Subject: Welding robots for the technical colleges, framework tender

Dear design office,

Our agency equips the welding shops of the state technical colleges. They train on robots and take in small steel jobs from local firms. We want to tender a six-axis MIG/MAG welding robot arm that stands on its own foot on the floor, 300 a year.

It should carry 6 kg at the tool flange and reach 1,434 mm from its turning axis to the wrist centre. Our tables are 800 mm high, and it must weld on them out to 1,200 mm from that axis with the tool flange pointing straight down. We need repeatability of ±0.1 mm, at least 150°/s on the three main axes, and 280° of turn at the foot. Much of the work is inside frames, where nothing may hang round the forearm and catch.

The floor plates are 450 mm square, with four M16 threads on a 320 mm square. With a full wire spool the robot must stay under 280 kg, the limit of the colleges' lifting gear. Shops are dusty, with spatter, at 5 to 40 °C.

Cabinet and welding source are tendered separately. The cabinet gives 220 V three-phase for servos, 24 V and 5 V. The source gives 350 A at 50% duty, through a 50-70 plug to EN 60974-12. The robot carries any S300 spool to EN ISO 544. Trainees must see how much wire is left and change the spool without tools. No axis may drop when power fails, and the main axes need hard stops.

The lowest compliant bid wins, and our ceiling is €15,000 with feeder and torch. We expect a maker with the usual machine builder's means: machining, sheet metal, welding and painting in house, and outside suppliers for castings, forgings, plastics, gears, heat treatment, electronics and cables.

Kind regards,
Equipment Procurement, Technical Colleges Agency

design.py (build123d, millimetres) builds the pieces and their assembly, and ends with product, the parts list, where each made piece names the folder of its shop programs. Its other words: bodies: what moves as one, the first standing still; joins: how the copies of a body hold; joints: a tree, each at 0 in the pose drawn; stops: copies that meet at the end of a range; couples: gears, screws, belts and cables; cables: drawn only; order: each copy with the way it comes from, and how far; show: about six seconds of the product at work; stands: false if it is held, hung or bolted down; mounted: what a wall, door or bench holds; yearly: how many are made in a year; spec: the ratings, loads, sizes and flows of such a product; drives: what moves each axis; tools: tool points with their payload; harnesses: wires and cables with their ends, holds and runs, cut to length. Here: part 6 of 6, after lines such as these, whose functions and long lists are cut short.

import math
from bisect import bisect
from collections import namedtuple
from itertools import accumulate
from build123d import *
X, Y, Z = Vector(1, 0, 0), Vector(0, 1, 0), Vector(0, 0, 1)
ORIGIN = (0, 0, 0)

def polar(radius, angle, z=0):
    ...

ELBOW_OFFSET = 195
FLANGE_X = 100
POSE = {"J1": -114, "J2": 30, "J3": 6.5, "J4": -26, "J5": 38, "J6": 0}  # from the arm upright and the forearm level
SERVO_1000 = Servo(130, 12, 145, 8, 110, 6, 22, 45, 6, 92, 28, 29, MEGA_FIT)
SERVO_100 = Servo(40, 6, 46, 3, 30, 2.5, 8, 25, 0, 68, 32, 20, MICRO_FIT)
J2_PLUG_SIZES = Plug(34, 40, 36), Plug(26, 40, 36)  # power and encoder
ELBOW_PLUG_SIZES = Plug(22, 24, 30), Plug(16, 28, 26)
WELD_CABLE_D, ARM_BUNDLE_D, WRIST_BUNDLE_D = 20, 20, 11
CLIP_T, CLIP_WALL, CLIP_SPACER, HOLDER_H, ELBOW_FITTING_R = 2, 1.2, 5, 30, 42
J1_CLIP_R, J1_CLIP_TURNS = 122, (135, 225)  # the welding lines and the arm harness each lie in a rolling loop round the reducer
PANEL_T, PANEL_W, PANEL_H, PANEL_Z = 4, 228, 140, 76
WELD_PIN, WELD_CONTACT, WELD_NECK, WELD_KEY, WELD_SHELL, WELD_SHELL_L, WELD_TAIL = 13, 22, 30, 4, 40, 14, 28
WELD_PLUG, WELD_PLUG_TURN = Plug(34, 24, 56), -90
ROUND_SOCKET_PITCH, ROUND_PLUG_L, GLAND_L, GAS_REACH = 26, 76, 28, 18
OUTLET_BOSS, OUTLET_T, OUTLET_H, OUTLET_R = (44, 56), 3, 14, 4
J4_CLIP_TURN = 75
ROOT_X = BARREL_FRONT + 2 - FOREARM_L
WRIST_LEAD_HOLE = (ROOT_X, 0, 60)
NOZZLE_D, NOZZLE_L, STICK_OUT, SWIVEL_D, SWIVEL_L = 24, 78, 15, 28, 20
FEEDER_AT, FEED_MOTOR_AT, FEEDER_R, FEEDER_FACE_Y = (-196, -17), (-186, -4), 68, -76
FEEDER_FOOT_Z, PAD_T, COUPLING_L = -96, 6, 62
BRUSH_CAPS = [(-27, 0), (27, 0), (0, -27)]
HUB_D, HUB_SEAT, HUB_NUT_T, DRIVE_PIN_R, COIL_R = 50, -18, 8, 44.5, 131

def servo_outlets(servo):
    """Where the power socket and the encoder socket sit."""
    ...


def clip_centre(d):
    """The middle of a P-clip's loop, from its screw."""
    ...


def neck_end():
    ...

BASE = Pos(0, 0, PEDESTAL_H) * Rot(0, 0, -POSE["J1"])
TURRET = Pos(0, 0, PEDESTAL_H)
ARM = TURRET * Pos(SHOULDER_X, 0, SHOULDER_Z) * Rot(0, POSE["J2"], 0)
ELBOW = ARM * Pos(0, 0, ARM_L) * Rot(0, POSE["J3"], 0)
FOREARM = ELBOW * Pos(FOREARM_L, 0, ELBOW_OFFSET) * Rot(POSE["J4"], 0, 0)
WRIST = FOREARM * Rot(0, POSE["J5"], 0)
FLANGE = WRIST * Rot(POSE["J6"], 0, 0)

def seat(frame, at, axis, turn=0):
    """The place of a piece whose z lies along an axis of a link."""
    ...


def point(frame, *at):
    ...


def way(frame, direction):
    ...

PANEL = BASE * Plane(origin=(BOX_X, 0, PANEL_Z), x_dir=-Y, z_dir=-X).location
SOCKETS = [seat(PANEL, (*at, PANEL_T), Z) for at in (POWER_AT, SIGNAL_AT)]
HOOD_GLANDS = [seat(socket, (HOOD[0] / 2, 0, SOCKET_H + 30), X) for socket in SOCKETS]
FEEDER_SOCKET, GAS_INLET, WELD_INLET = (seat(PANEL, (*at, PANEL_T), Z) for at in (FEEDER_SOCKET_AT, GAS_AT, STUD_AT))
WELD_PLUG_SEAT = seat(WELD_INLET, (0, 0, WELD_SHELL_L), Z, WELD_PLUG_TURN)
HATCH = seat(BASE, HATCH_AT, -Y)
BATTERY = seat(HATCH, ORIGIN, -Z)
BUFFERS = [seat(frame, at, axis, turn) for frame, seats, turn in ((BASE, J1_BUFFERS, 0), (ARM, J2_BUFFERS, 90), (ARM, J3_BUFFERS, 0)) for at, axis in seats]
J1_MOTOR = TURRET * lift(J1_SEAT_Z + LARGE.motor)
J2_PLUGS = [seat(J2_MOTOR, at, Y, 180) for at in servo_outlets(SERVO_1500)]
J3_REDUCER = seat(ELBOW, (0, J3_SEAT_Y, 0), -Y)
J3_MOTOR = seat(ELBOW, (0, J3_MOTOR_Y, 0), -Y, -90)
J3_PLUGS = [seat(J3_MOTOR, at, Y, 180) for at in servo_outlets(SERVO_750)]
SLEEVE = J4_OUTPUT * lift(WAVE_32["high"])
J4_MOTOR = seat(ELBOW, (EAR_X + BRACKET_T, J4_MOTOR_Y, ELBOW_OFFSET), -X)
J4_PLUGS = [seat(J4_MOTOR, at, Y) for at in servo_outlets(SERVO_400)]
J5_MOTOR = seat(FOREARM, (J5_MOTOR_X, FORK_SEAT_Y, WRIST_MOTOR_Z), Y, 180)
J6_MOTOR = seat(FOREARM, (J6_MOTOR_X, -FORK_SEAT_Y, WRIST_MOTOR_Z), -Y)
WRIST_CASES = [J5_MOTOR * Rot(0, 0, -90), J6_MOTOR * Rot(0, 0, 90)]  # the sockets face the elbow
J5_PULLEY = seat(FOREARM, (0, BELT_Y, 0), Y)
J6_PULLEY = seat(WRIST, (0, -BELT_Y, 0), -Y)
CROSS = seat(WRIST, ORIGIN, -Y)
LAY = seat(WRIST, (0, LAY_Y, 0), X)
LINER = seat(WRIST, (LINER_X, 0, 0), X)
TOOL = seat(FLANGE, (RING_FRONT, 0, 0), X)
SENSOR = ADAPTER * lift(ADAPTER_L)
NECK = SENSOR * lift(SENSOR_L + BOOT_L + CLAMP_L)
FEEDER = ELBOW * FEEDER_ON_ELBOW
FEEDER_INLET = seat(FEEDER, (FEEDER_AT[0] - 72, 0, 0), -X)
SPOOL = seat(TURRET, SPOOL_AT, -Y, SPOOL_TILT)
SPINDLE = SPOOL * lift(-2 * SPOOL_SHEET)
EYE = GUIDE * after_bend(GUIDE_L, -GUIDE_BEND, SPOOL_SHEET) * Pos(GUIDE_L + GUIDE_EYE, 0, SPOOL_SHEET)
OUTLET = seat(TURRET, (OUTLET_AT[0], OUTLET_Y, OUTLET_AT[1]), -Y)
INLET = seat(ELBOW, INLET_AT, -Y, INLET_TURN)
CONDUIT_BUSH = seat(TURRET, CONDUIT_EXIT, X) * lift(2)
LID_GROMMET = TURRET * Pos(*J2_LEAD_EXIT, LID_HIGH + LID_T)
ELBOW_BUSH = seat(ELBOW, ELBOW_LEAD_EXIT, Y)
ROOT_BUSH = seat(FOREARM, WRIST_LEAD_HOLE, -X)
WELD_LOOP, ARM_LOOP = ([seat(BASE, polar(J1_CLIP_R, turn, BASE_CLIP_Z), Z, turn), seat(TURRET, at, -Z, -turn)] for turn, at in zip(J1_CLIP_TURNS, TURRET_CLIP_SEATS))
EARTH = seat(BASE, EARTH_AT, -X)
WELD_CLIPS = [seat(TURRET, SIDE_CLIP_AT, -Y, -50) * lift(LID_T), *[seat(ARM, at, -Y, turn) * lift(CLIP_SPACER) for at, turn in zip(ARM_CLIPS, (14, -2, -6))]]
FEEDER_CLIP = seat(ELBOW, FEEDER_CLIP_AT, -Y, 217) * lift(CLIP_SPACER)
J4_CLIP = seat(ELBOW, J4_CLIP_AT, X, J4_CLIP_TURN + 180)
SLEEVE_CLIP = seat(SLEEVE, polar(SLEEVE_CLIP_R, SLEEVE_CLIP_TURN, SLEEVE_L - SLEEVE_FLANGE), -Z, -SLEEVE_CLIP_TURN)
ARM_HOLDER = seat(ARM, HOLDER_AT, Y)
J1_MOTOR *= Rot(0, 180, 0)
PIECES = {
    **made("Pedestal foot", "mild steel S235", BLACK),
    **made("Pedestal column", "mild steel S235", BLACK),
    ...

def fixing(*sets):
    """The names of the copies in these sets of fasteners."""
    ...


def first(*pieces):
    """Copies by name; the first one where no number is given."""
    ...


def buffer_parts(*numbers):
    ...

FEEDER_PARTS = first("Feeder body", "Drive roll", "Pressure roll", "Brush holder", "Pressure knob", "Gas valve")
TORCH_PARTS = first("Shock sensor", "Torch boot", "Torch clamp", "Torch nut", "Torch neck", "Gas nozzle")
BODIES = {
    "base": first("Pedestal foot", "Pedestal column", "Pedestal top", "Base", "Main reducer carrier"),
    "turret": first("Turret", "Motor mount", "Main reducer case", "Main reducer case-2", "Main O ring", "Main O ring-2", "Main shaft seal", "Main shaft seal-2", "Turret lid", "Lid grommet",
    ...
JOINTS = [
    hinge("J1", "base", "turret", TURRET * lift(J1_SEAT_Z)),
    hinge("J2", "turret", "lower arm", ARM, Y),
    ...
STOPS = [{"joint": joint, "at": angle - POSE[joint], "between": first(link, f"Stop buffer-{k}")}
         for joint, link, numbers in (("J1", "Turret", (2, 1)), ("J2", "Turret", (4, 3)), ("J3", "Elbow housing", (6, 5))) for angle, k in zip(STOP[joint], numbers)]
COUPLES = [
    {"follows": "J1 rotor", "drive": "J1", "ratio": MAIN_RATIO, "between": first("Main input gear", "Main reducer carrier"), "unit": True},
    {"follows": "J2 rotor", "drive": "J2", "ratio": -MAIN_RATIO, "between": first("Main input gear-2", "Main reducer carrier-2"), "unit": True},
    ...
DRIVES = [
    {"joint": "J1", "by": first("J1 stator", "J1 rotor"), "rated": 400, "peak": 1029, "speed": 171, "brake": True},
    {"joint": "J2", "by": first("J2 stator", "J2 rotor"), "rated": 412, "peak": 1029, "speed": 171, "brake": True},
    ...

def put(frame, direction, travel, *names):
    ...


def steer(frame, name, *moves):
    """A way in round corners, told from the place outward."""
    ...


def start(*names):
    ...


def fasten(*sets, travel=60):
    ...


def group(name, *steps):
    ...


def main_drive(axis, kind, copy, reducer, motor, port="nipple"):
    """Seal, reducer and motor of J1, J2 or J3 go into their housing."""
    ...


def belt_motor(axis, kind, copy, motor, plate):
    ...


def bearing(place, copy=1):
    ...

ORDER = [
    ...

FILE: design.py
    group("elbow", start("Elbow housing"), *main_drive("J3", "J3", 1, J3_REDUCER, J3_MOTOR),
          put(ELBOW, -X, 160, "J4 reducer housing", "J4 reducer output", "J4 wave generator"), *fasten("J4 case"),
          put(ELBOW, -X, 60, "J4 pulley"), *fasten("J4 pulley"),
          belt_motor("J4", "J4", 1, J4_MOTOR, "J4 motor plate"), put(ELBOW, X, 200, "@J4 motor"), put(ELBOW, -X, 40, "J4 belt"), *fasten("J4 plate washers", "J4 plate", travel=160),
          put(ELBOW, -X, 60, "Elbow cover"), *fasten("elbow cover"), put(ELBOW, -X, 130, "Guard tube"), *fasten("guard tube"),
          put(ELBOW, -Y, 40, "Conduit elbow"), *fasten("inlet"), put(ELBOW, Y, 30, "Elbow bush")),
    put(ELBOW, Y, 100, "@elbow"),
    *fasten("J3 washers", "J3 output"),
    put(ELBOW, X, 130, "Wrist cable clip"),
    *fasten("J4 clip", travel=130),
    group("sleeve", start("J4 sleeve"), *fasten("root dowel"), put(SLEEVE, -Z, 20, "Wrist cable clip-2"), *fasten("sleeve clip", travel=20)),
    put(ELBOW, X, 130, "@sleeve"),
    *fasten("J4 sleeve", travel=130),
    # Each small bearing is pressed by its inner ring and slides into its seat; both shims are picked for the bevel gears' backlash before the seats are bonded.
    group("wrist", start("Wrist body"), *fasten("liner pins"),
          group("liner", start("Wrist liner"), put(LINER, Z, 80, "Wear sleeve"), put(LINER, -Z, 20, "Liner O ring")), put(LINER, Z, 50, "@liner"),
          group("lay shaft", start("Pinion shaft"), put(LAY, -Z, 70, *bearing("Front")), put(LAY, -Z, 70, "Eccentric sleeve"), put(LAY, -Z, 40, *bearing("Rear")),
                put(LAY, -Z, 30, "Bevel wheel"), *fasten("bevel wheel")),
          put(LAY, -Z, 100, "Lay shaft shim"), put(LAY, -Z, 120, "@lay shaft"), put(LAY, -Z, 30, "Sealing cap"),
          group("ring gear", start("Ring gear"), put(TOOL, -Z, 20, "Gear seal"), put(TOOL, Z, 20, *bearing("J6")), put(TOOL, Z, 20, "Tool flange"), *fasten("tool flange", "flange dowel")),
          put(TOOL, Z, 80, "@ring gear"), put(TOOL, Z, 60, "Bearing retainer"), *fasten("retainer"), put(TOOL, Z, 60, "Flange seal"), *fasten("eccentric", "J6 nipple", "J6 vent")),
    group("trunnion", start("Trunnion"), put(CROSS, Z, 30, "Cross shaft seal"),
          group("cross shaft", start("Cross shaft"), put(CROSS, -Z, 30, *bearing("Cross")), put(CROSS, -Z, 30, "Bevel pinion"), *fasten("bevel pinion")),
          put(CROSS, -Z, 60, "@cross shaft"), put(CROSS, Z, 40, *bearing("Cross", 2)), *fasten("J6 key"), put(CROSS, -Z, 30, "Trunnion shim")),
    group("fork", start("Forearm"), put(FOREARM, -X, 30, "Root bush")),
    put(FOREARM, X, 60, "@fork"),
    *fasten("forearm washers", "forearm", travel=300),
    put(FOREARM, X, 160, "@wrist"),
    put(FOREARM, Y, 60, "J5 reducer housing", "J5 reducer output", "J5 wave generator"),
    *fasten("J5 case", "J5 output", travel=40),
    put(FOREARM, -Y, 40, *bearing("Support")),
    put(FOREARM, -Y, 60, "@trunnion"),
    *fasten("trunnion"),
    put(J5_PULLEY, Z, 30, "J5 pulley"),
    *fasten("J5 pulley"),
    put(J6_PULLEY, Z, 30, "J6 pulley"),
    *fasten("J6 pulley washer", "J6 pulley"),
    *[step for axis, copy, motor, side in (("J5", 1, J5_MOTOR, "left"), ("J6", 2, J6_MOTOR, "right")) for step in (
        belt_motor(axis, "Wrist", copy, motor, f"Wrist motor plate-{copy}"), put(motor, Z, 160, f"@{axis} motor"),
        put(motor, Z, 30, f"{axis} belt"), *fasten(f"{axis} plate washers", f"{axis} plate", f"{side} posts"))],
    group("feeder", start(*FEEDER_PARTS), put(FEEDER_INLET, Z, 30, "Feeder coupling"), put(FEEDER, -Z, 40, "Feeder pad"), put(FEEDER, -Z, 220, "Feeder bracket"),
          *fasten("feeder bushes", "feeder washers", "feeder")),
    steer(ELBOW, "@feeder", -X * 7, Z * 200),
    *fasten("feeder bracket", "feeder clip spacer"),
    put(ELBOW, -Y, 40, "Feeder clip"),
    *fasten("feeder clip"),
    put(TOOL, Z, 40, "Torch adapter"),
    *fasten("adapter", "torch dowel"),
    put(TOOL, Z, 60, *TORCH_PARTS, "Torch swivel"),
    *fasten("torch"),
    *fasten("earth washer", "earth"),
    group("hatch", start("Battery hatch"), put(HATCH, -Z, 40, "Battery box"), *fasten("battery")),
    put(HATCH, Z, 40, "@hatch"),
    *fasten("hatch"),
    group("panel", start("Connector panel"), *[put(PANEL, Z, 40, f"{kind} socket", f"{kind} plug", f"{kind} plug gland") for kind in ("Robot", "Signal")], *fasten("sockets", travel=20),
          put(PANEL, Z, 40, "Feeder socket", "Feeder plug"), *fasten("round socket"), put(PANEL, Z, 40, "Gas inlet"),
          put(PANEL, Z, 40, "Current inlet", "Current contact", "Current plug", "Current pin"), put(PANEL, -Z, 40, "Gas inlet nut", "Current inlet nut"),
          *fasten("board posts"), put(PANEL, -Z, 40, "Encoder board"), *fasten("board")),
    put(PANEL, Z, 60, "@panel"),
    *fasten("panel", travel=20),
    put(TURRET, -Y, 40, "Side plate"),
    *fasten("side plate"),
    put(TURRET, -Y, 40, "Cable clip"),
    *fasten("side clip"),
    group("lid", start("Turret lid"), put(TURRET, Z, 20, "Lid grommet")),
    {"put": ["@lid"], "path": [[0, 0, 12], [-340, 0, 0]]},
    *fasten("lid", travel=25),
    put(FOREARM, -Y, 40, "Right cover"),
    put(FOREARM, Y, 40, "Left cover"),
    *fasten("right cover", "left cover"),
    group("spool stand", start("Spool post"), put(TURRET, -Y, 30, "Post foot"), put(SPOOL, Y, 30, "Spool plate")),
    put(TURRET, Y, 80, "@spool stand"),
    *fasten("spool post"),
    group("guide", start("Guide arm"), put(EYE, Z, 30, "Guide insulator"), *fasten("insulator washers", "insulator", "insulator nuts", travel=25), put(EYE, Z, 40, "Guide coupling"), put(EYE, -Z, 25, "Guide coupling nut")),
    put(SPOOL, -Z, 40, "@guide"),
    put(SPOOL, -Z, 40, "Spool spindle", "Spool hub"),
    *fasten("spindle washers", "spindle"),
    put(SPOOL, -Z, 160, "Inner spool shell"),
    *fasten("inner shell"),
    put(SPOOL, -Z, 160, "Spool", "Wire coil"),
    put(SPOOL, -Z, 40, "Hub nut"),
    put(SPOOL, -Z, 100, "Outer spool shell"),
    put(SPOOL, -Z, 40, "Star knob"),
]

# Supplies come from the controller and the welding source, which stand in cabinets of their own with the fuses and overload trips;
# the stop buttons there cut the drives and close the brakes.
#   Power socket:  six servo amplifiers, 3 x 220 V, to the motors of J1 to J6 (5.2, 7.5, 3.8, 2.8, 1.1 and 1.1 A rated, three times that for seconds),
#                  and six brake outputs 24 V (0.8, 0.8, 0.5, 0.3, 0.3 and 0.3 A). J2 has the 40 A contacts, J1 and J3 those of 16 A.
#                  The six motors' earth wires end in one ferrule on its first earth terminal; the second has a wire to the base
#   Signal socket: 5 V 0.6 A and six RS-485 pairs, through the encoder board and six screened cables to the encoders;
#                  each screen (FG) runs from its motor's frame to the board, and from there by the posts to the panel and by the socket to the controller
#   Battery box:   3.6 V, under 1 mA, through a diode on the encoder board; it keeps the turn counts while the 5 V is off
#   Feeder socket: feeder motor 24 V 3.5 A, gas valve 24 V 0.3 A, and the shock sensor's contact, which lies in the controller's stop circuit:
#                  its two cores go on from the feeder through the torch cable and the slip rings of the swivel
#   Current inlet: welding current to 36 V, 350 A at 50% duty (248 A without end), through feeder and torch cable to the contact tip; it returns by the work clamp
#   Gas inlet:     shielding gas, through the valve on the feeder and the torch cable to the nozzle
# For each axis, in the order of the power socket's contacts: wire of the phases, of earth and of the brake, amps of motor and brake
MOTOR_WIRES = {2: ("1.5 mm2", "1.5 mm2", "AWG24", 7.5, 0.8), 1: ("AWG16", "AWG16", "AWG16", 5.2, 0.8), 3: ("0.75 mm2", "0.75 mm2", "AWG24", 3.8, 0.5),
               **{k: ("0.5 mm2", "0.75 mm2", "AWG24", amps, 0.3) for k, amps in ((4, 2.8), (5, 1.1), (6, 1.1))}}
ENCODER_NETS = {k: ["FG", "+5V", "GND", "VBAT", "GND", f"SD{k}+", f"SD{k}-"] for k in sorted(MOTOR_WIRES)}
SIGNAL_NETS = ["FG", "+5V", "GND", *[net for nets in ENCODER_NETS.values() for net in nets[-2:]]]
FEEDER_CORES = [("FEED+", "red", 3.5), ("FEED-", "black", 3.5), ("GAS+", "brown", 0.3), ("GAS-", "blue", 0.3), ("SHOCK1", "white", 0.1), ("SHOCK2", "grey", 0.1)]
WAIST_REACH = 107  # degrees from the clips to the bend with J1 in the middle
BARREL_AXIS = seat(ELBOW, (0, 0, ELBOW_OFFSET), X)


def end(copy, by, frame, at, out, **more):
    return {"on": first(copy)[0], "by": by, "at": point(frame, at), "out": way(frame, out), **more}


def hold(frame, at, along, by=None, **more):
    return {"at": point(frame, at), "along": way(frame, along), **({"by": first(by)[0]} if by else {}), **more}


def led(frame, *points):
    return [point(frame, p) for p in points]


def sleeved(*via, cover="sleeve"):
    return {"via": list(via), "cover": cover}


def waist_loop(side):
    """The way of a loop that runs along the floor of the base, turns up, and comes back under the turret."""
    bend = side * (J1_CLIP_TURNS[0] - WAIST_REACH) + POSE["J1"] / 2
    floor = [(bend + (side * J1_CLIP_TURNS[0] - bend) * share, 40) for share in (0.8, 0.55)]
    roof = [(bend + (side * J1_CLIP_TURNS[0] + POSE["J1"] - bend) * share, 172) for share in (0.55, 0.8)]
    return led(BASE, *[polar(138, turn, z) for turn, z in (*floor, (bend + side * 9, 59), (bend, 105), (bend + side * 9, 152), *roof)])


def covered_plugs(k, motor, servo, kind, copy, housing):
    power, encoder = servo_outlets(servo)
    more = {"row": way(motor, X), "keyed": "numbered sleeves"}
    return {f"m{k}": end(f"{kind} stator-{copy}", housing, motor, power, Y, **more), f"e{k}": end(f"{kind} encoder-{copy}", "DF11 2x4", motor, encoder, Y, **more)}


def sealed_plugs(k, places, sizes, *kinds):
    return {f"{letter}{k}": end(f"J{k} {part}", kind, place, (size.reach, 0, size.high), X, drawn=f"J{k} {plug} plug-1", fitted_in_place=True, keyed="numbered sleeves")
            for (letter, part, plug), place, size, kind in zip((("m", "stator", "power"), ("e", "encoder", "encoder")), places, sizes, kinds)}


def supply_line(name, start, length, points, cable):
    """A line from the connector panel down to the floor, where it goes on to the cabinets."""
    return {"name": name, "ends": {"robot": start, "floor": {"by": "open", "at": point(PANEL, points[-1]), "out": way(PANEL, Y)}},
            "runs": [["robot", length, *led(PANEL, *points[:-1]), "floor"]], "cables": [{**cable, "from": "robot", "to": "floor"}]}


def motor_wires(place, k):
    phase, earth, brake, amps, brake_amps = MOTOR_WIRES[k]
    phases, brakes = 3 * place, 3 * len(MOTOR_WIRES) + 2 * place
    cores = [("U", phases + 1, f"{phase} flex red", amps), ("V", phases + 2, f"{phase} flex white", amps), ("W", phases + 3, f"{phase} flex black", amps),
             ("PE", "PE", f"{earth} flex green-yellow", 0), ("BRAKE+", brakes + 1, f"{brake} flex brown", brake_amps), ("BRAKE-", brakes + 2, f"{brake} flex blue", brake_amps)]
    return [[net if net == "PE" else f"J{k} {net}", f"power.{contact}", f"m{k}.{pin}", wire, load] for pin, (net, contact, wire, load) in enumerate(cores, 1)]


# Both long harnesses are laid in the open base and clipped there before base and turret meet; the rest of each hangs beside the arm and is clipped in link by link as it grows.
# Behind the connector panel every lead has a loop that lets the panel come out 100 mm.
ARM_HARNESS = {
    "name": "Arm",
    "after": "Harness clip-1",
    "ends": {
        "power": end("Robot socket", "lead", SOCKETS[0], (0, 0, -12), -Z),
        **{f"b{k}": {"board": "Encoder board-1", "ref": f"J{k}", "keyed": "numbered sleeves"} for k in ENCODER_NETS},
        **covered_plugs(1, J1_MOTOR, SERVO_1000, "J1", 1, "Mega-Fit 2x3"),
        **sealed_plugs(2, J2_PLUGS, J2_PLUG_SIZES, "M23 6", "M17 7"),
        **sealed_plugs(3, J3_PLUGS, ELBOW_PLUG_SIZES, "M17 6", "M12 8"),
        **sealed_plugs(4, J4_PLUGS, ELBOW_PLUG_SIZES, "M17 6", "M12 8"),
        **covered_plugs(5, WRIST_CASES[0], SERVO_100, "Wrist", 1, "Micro-Fit 2x3"),
        **covered_plugs(6, WRIST_CASES[1], SERVO_100, "Wrist", 2, "Micro-Fit 2x3"),
    },
    "holds": {
        "board": hold(BASE, (-196, -18, 94), (0.1, -0.6, 0.8)),
        "box": hold(BASE, (-158, -48, 88), -Z),
        "base clip": hold(ARM_LOOP[0], clip_centre(ARM_BUNDLE_D), Y, "Harness clip"),
        "turret clip": hold(ARM_LOOP[1], clip_centre(ARM_BUNDLE_D), Y, "Harness clip-2"),
        "deck": hold(TURRET, (-125, -22, 204), (0.1, 0.8, 1)),
        "J1 motor": hold(TURRET, (-70, 92, 250), (1, 0.4, 0)),
        "lid": hold(LID_GROMMET, (0, 0, -1), Z, "Lid grommet"),
        "J2 motor": hold(TURRET, (50, 200, 535), (1, 0.3, 0.3)),
        "bush": hold(CONDUIT_BUSH, (0, 0, -6), Z, "Conduit bush"),
        "holder": hold(ARM_HOLDER, (0, 0, HOLDER_H), Y, "Conduit holder"),
        "inlet": hold(INLET, (ELBOW_FITTING_R + 8, 0, ELBOW_FITTING_R + 4), X, "Conduit elbow"),
        "neck": hold(ELBOW, (116, -18, 100), Y),
        "elbow bush": hold(ELBOW_BUSH, (0, 0, -4), Z, "Elbow bush"),
        "elbow motors": hold(ELBOW, (130, 98, 100), Y),
        "J4 clip": hold(J4_CLIP, clip_centre(WRIST_BUNDLE_D), Y, "Wrist cable clip"),
        "sleeve clip": hold(SLEEVE_CLIP, clip_centre(WRIST_BUNDLE_D), Y, "Wrist cable clip-2"),
        "root bush": hold(ROOT_BUSH, (0, 0, -5), Z, "Root bush"),
        "wrist motors": hold(FOREARM, (ROOT_X + 28, 0, WRIST_LEAD_HOLE[2]), X),
    },
    "runs": [
        *[[f"b{k}", length, "board"] for k, length in zip(ENCODER_NETS, (95, 90, 85, 80, 76, 72))],
        sleeved("board", 95, *led(BASE, (-182, -44, 122)), "box"),
        sleeved("power", 160, *led(BASE, (-205, -76, 110), (-178, -66, 130)), "box"),
        sleeved("box", 115, *led(BASE, (-142, -58, 46)), "base clip", 580, *waist_loop(-1), "turret clip", 100, *led(TURRET, (-122, -60, 176)), "deck"),
        sleeved("deck", 155, *led(TURRET, (-112, 40, 246)), "J1 motor"),
        ["J1 motor", 100, *led(TURRET, (-20, 102, 230)), "m1"],
        ["J1 motor", 130, *led(TURRET, (-15, 92, 280)), "e1"],
        sleeved("J1 motor", 155, *led(TURRET, (16, 104, 262)), "lid", 262, *led(TURRET, (20, 140, 440)), "J2 motor"),
        sleeved("J2 motor", 75, "m2"),
        ["J2 motor", 105, "e2"],
        sleeved("deck", 355, *led(TURRET, (-108, 0, 240), (-90, -30, 262), (-100, -70, 258), (-60, -112, 256)), "bush"),
        sleeved("bush", 620, *led(TURRET, (175, -122, 285), (232, -128, 370)), *led(ARM, (25, -116, 35), (-15, -108, 95)), "holder",
                426, *led(ARM, (-30, -110, 530), (-2, -114, 615)), "inlet", cover="conduit 20"),
        ["inlet", 135, *led(INLET, (12, 0, 34), (0, 0, -10)), "neck"],
        sleeved("neck", 80, "elbow bush", 40, "elbow motors"),
        sleeved("elbow motors", 125, *led(ELBOW, (98, 128, 88)), "m3"),
        ["elbow motors", 150, *led(ELBOW, (98, 158, 88)), "e3"],
        sleeved("elbow motors", 130, *led(ELBOW, (131, 148, 98), (136, 172, 120)), "m4"),
        ["elbow motors", 150, *led(ELBOW, (140, 150, 104), (170, 176, 128)), "e4"],
        sleeved("neck", 235, *led(ELBOW, (132, 22, 106)), *led(BARREL_AXIS, polar(66, -50, 134), polar(64, -5, 126), polar(60, 40, 118)), "J4 clip",
                632, *led(BARREL_AXIS, *[polar(55, J4_CLIP_TURN + 53 * k, 118 + 6.5 * k) for k in range(1, 12)]), "sleeve clip", 92, *led(SLEEVE, polar(60, 65, 78)), "root bush", 23, "wrist motors"),
        ["wrist motors", 65, "m5"],
        ["wrist motors", 80, "e5"],
        ["wrist motors", 185, *led(FOREARM, (-350, -48, 74), (-310, -56, 76), (-280, -42, 72)), "m6"],
        ["wrist motors", 240, *led(FOREARM, (-350, -46, 52), (-308, -58, 52), (-282, -25, 52), (-282, 10, 56)), "e6"],
    ],
    "wires": [wire for place, k in enumerate(MOTOR_WIRES) for wire in motor_wires(place, k)],
    "cables": [{"kind": "6x0.08 screened robot cable, twisted pairs", "d": 4, "from": f"b{k}", "to": f"e{k}",
                "cores": [[net, str(pin), str(pin), colour, 0.1] for pin, (net, colour) in enumerate(zip(nets, ("screen", "red", "black", "brown", "grey", "blue", "white")), 1)]}
               for k, nets in ENCODER_NETS.items()],
}
WELDING_HARNESS = {
    "name": "Welding",
    "after": "Cable clip-5",
    "ends": {
        "feeder socket": end("Feeder socket", "solder", FEEDER_SOCKET, (0, 0, -14), -Z),
        "gas inlet": end("Gas inlet", "fitting", GAS_INLET, (0, 0, -PANEL_T - 14), -Z),
        "current inlet": end("Current contact", "screw", WELD_INLET, (0, 0, -WELD_TAIL), -Z, amps=400, mm2=70),
        "feeder": end("Feeder body", "Mini-Fit 2x3", FEEDER, (FEEDER_AT[0] + 81, -26, 35), -Y, row=way(FEEDER, X)),
        "valve": end("Gas valve", "fitting", FEEDER, (FEEDER_AT[0] + 106, -22, -42), Z),
        "feeder stud": end("Feeder body", "screw", FEEDER, (FEEDER_AT[0] + 84, -16, 8), (0.4, -1, 0), amps=350, mm2=70),
    },
    "holds": {
        "box": hold(BASE, (-135, 56, 40), (0.65, 0.75, -0.1)),
        "base clip": hold(WELD_LOOP[0], clip_centre(WELD_CABLE_D), Y, "Cable clip-5"),
        "turret clip": hold(WELD_LOOP[1], clip_centre(WELD_CABLE_D), Y, "Cable clip-6"),
        "outlet": hold(OUTLET, (0, 0, OUTLET_H + GLAND_L - 4), Z, "Outlet gland"),
        **{f"clip {k}": hold(clip, clip_centre(WELD_CABLE_D), Y, f"Cable clip-{k}") for k, clip in enumerate(WELD_CLIPS, 1)},
        "feeder clip": hold(FEEDER_CLIP, clip_centre(WELD_CABLE_D), Y, "Feeder clip"),
        "feeder fork": hold(FEEDER, (-30, -100, 0), (-0.7, 0.1, 0.7)),
    },
    "runs": [
        ["feeder socket", 265, *led(BASE, (-190, 74, 122), (-158, 30, 122), (-150, -2, 88), (-152, 14, 52)), "box"],
        ["gas inlet", 245, *led(BASE, (-195, 30, 122), (-160, 4, 112), (-145, -12, 78), (-150, 14, 46)), "box"],
        ["current inlet", 285, *led(BASE, (-182, 84, 68), (-164, 62, 108), (-160, 20, 98), (-156, 22, 56)), "box"],
        sleeved("box", 57, "base clip", 610, *waist_loop(1), "turret clip", 255, *led(TURRET, (-128, 58, 174), (-143, 16, 202), (-160, -25, 232)), "outlet"),
        sleeved("outlet", 315, *led(TURRET, (-160, -160, 230), (-110, -181, 230), (-37, -180, 245)), "clip 1",
                395, *led(TURRET, (140, -180, 335), (198, -180, 420), (198, -170, 510)), "clip 2", 163, "clip 3", 168, "clip 4",
                405, *led(ELBOW, (-10, -160, -40), (20, -154, 45), (38, -122, 112)), "feeder clip", 46, "feeder fork"),
        ["feeder fork", 130, *led(FEEDER, (-90, -82, 32)), "feeder"],
        ["feeder fork", 150, *led(FEEDER, (-72, -62, 22)), "valve"],
        ["feeder fork", 130, *led(FEEDER, (-76, -78, 16)), "feeder stud"],
    ],
    "wires": [["WELD+", "current inlet.1", "feeder stud.1", "70 mm2 silicone black", 248]],
    "cables": [
        {"kind": "6x0.5 robot cable", "d": 6.7, "from": "feeder socket", "to": "feeder",
         "cores": [[net, str(pin), str(pin), colour, amps] for pin, (net, colour, amps) in enumerate(FEEDER_CORES, 1)]},
        {"kind": "black PU hose 6x4", "d": 6, "from": "gas inlet", "to": "valve"},
    ],
}
HARNESSES = [
    ARM_HARNESS,
    WELDING_HARNESS,
    {"name": "Earth", "after": fixing("earth")[0],
     "ends": {"socket": end("Robot socket", "screw", SOCKETS[0], (-26, 0, -12), -Z), "lug": end(fixing("earth")[0], "ring M5", EARTH, ORIGIN, -Y, row=way(EARTH, Z))},
     "runs": [["socket", 160, *led(BASE, (-208, -40, 100), (-196, -44, 80), (-216, -30, 72)), "lug"]],
     "wires": [["PE", "socket.1", "lug.1", "2.5 mm2 green-yellow"]]},
    {"name": "Signal", "after": "Encoder board-1",
     "ends": {"socket": end("Signal socket", "lead", SOCKETS[1], (0, 0, -12), -Z), "board": {"board": "Encoder board-1", "ref": "J7"}},
     "runs": [["socket", 185, *led(BASE, (-200, -58, 45), (-168, -22, 32), (-196, 14, 31)), "board"]],
     "cables": [{"kind": "14x0.14 screened cable, twisted pairs", "d": 6.6, "from": "socket", "to": "board",
                 "cores": [[net, str(pin), str(pin), colour, 0.6 if net in ("+5V", "GND") else 0.05]
                           for pin, (net, colour) in enumerate(zip(SIGNAL_NETS, ["screen", "red", "black", *["blue", "white"] * 6]), 1)]}]},
    {"name": "Battery", "after": "@hatch",
     "ends": {"box": end("Battery box", "lead", BATTERY, (6, 20, 17), Z), "board": {"board": "Encoder board-1", "ref": "J8"}},
     "runs": [["box", 200, *led(BASE, (-200, -80, 72), (-224, -62, 78), (-222, -44, 122), (-216, -8, 118)), "board"]],
     "wires": [["CELL", "box.1", "board.1", "AWG26 red", 0.01], ["GND", "box.2", "board.2", "AWG26 black", 0.01]]},
    # The torch cable comes ready-made with the torch; each end is one keyed fitting for the wire, the gas, the welding current in its braid and the two sensor cores.
    {"name": "Torch cable",
     "ends": {"feeder": end("Feeder body", "fitting", FEEDER, (FEEDER_AT[0] + 90, 0, 0), X), "torch": end("Torch swivel", "fitting", SENSOR, (0, 0, -SWIVEL_L), -Z)},
     "runs": [["feeder", 850, *led(BARREL_AXIS, (0, 0, 10), (0, 0, 130), (0, 0, 240)), *led(FOREARM, (-200, 0, 0), (-30, 0, 0)), *led(WRIST, (60, 0, 0)), "torch"]],
     "cables": [{"kind": "torsion-rated robot torch cable with wire liner, gas way, copper braid and sensor cores", "d": 18, "from": "feeder", "to": "torch",
                 "amps": 248, "cores": [[net, str(pin), str(pin), f"{colour} 0.5 mm2", amps] for pin, (net, colour, amps) in enumerate(FEEDER_CORES[-2:], 1)]}]},
    {"name": "Feeder motor",
     "ends": {"brushes": end("Brush holder", "lead", FEEDER, (FEED_MOTOR_AT[0] - 8, FEEDER_FACE_Y - 5, FEED_MOTOR_AT[1] + BRUSH_CAPS[2][1]), (-1, 0, -0.4)),
              "terminals": end("Feeder body", "lead", FEEDER, (FEEDER_AT[0] - 66, -20, FEEDER_FOOT_Z + 8), (-0.2, -0.5, 1))},
     "runs": [["brushes", 150, *led(FEEDER, (-240, -80, -45), (-272, -58, -52)), "terminals"]],
     "wires": [[net, f"brushes.{pin}", f"terminals.{pin}", "1.5 mm2 black", amps] for pin, (net, colour, amps) in enumerate(FEEDER_CORES[:2], 1)]},
    supply_line("Power line", end("Robot socket", "heavy-duty", HOOD_GLANDS[0], (0, 0, GLAND_L), Z, drawn="Robot plug gland-1"), 685,
                [(215, 15, 75), (270, -60, 105), (290, -200, 140), (290, -530, 175)], {"kind": "ready-made motor and brake cable", "d": 21}),
    supply_line("Signal line", end("Signal socket", "heavy-duty", HOOD_GLANDS[1], (0, 0, GLAND_L), Z, drawn="Signal plug gland-1"), 595,
                [(195, -38, 72), (230, -100, 100), (245, -220, 125), (245, -530, 150)], {"kind": "ready-made screened encoder cable", "d": 17}),
    supply_line("Feeder line", end("Feeder socket", "M23 7", FEEDER_SOCKET, (0, 0, ROUND_PLUG_L), Z, drawn="Feeder plug-1"), 612,
                [(-82, 10, 118), (-82, -60, 150), (-82, -530, 190)], {"kind": "ready-made feeder control cable", "d": 9}),
    supply_line("Welding line", end("Current plug", "screw", WELD_PLUG_SEAT, (WELD_PLUG.reach, 0, WELD_PLUG.high), X, amps=400, mm2=70), 447,
                [(-82, -220, 50), (-82, -530, 90)], {"kind": "ready-made welding cable", "d": 16, "amps": 248}),
    supply_line("Gas line", end("Gas inlet", "fitting", GAS_INLET, (0, 0, GAS_REACH), Z), 710,
                [(-36, 20, 97), (-36, -45, 190), (-36, -220, 270), (-36, -530, 290)], {"kind": "yellow PU hose 6x4", "d": 6}),
]

# The welding wire runs bare from the coil to the guide, then in its conduit to the feeder. The conduit hangs free; its bow is tied to the links
CABLES = [
    {"d": 1.2, "finish": "copper", "through": [["turret", point(SPINDLE, polar(COIL_R + 0.6, 216, -44))], ["turret", point(EYE, 0, 0, -14)]]},
    {"d": 11, "finish": "black rubber", "through": [
        ["turret", point(EYE, 0, 0, PAD_T + COUPLING_L), way(EYE, Z)],
        ["turret", point(TURRET, -580, 135, 850), [0, 0, 1]],
        ["elbow", point(TURRET, -380, 78, 1365), [0.6, -0.1, 0.8]],
        ["elbow", point(TURRET, -70, 30, 1530), [1, -0.1, 0]],
        ["elbow", point(FEEDER_INLET, 0, 0, COUPLING_L), way(FEEDER_INLET, -Z)]]},
]

SEAM = [(-8.5, -7, 10, 1.5, -5.5, -8), (-18, -11.5, 16, 6, -10, -21), (-28.5, -13.5, 18.5, 14, -12.5, -37), (-39.5, -12.5, 17.5, 24, -13.5, -56)]
RETURN = [((-39.5, -17, 10, 24, -1, -57), 0.5), ((60, -30, -20, -60, -45, 310), 1.5), ((0, -3, -6, 4, 8.5, -6), 1.2), ((0, 0, 0, 0, 0, 0), 0.5)]

product = {
    "name": "Six-axis arc welding robot",
    "yearly": 300,
    "pieces": PIECES,
    "bodies": BODIES,
    "joins": [first(a, b) + [how] for how, pairs in {
        "weld": [("Pedestal column", "Pedestal foot"), ("Pedestal top", "Pedestal column"), ("Post foot", "Spool post"), ("Spool plate", "Spool post")],  # MAG fillet welds
        "press": [("Main shaft seal", "Motor mount"), ("Main shaft seal-2", "Turret"), ("J3 shaft seal", "Elbow housing"), ("Flange seal", "Bearing retainer"), ("Sealing cap", "Wrist body"),
                  ("Gear seal", "Ring gear"), ("Cross shaft seal", "Trunnion"), ("Wear sleeve", "Wrist liner"), ("Support outer ring", "Forearm"),
                  ("Cross inner ring", "Cross shaft"), ("Cross inner ring-2", "Cross shaft"), ("Rear inner ring", "Pinion shaft"), ("Front inner ring", "Pinion shaft"),
                  ("Dowel", "Tool flange"), ("Dowel-2", "Torch adapter"), ("Root dowel", "J4 sleeve"), ("Liner pin", "Wrist body"), ("Liner pin-2", "Wrist body"),
                  ("Bevel gear pin", "Cross shaft"), ("Bevel gear pin", "Bevel pinion"), ("Bevel gear pin-2", "Pinion shaft"), ("Bevel gear pin-2", "Bevel wheel"),
                  ("Conduit bush", "Turret"), ("Elbow bush", "Elbow housing"), ("Root bush", "Forearm")],
        "glue": [("Cross outer ring", "Trunnion"), ("Cross outer ring-2", "Trunnion"), ("Rear outer ring", "Eccentric sleeve"), ("Front outer ring", "Eccentric sleeve"),  # retaining compound
                 *[buffer_parts(k + 1) for k in range(len(BUFFERS))]],  # bonded by their maker
    }.items() for a, b in pairs],
    "joints": JOINTS,
    "stops": STOPS,
    "couples": COUPLES,
    "drives": DRIVES,
    "tools": [{"on": "Tool flange-1", "at": point(FLANGE, FLANGE_X, 0, 0), "payload_kg": 6}],
    "harnesses": HARNESSES,
    "cables": CABLES,
    "order": ORDER,
    "show": [
        *[{"move": {**dict(zip(POSE, angles)), "spool": -45 * k}, "seconds": 0.7, "steady": True} for k, angles in enumerate(SEAM, 1)],
        *[{"move": dict(zip(POSE, angles)), "seconds": seconds} for angles, seconds in RETURN],
    ],
    "stands": False,
    "mounted": ["Pedestal foot-1"],
    "spec": {
        "grams": 150000 + 62000 + 30000,  # estimates for the arm, the pedestal, and the welding gear with a full spool
        "flows": [{"of": "argon", "bar": 0.1, "in": point(SENSOR, 0, 0, 2 - SWIVEL_L), "out": point(NECK * neck_end(), 5.5, 0, NOZZLE_L - 3), "bore": 2.5}],
    },
}
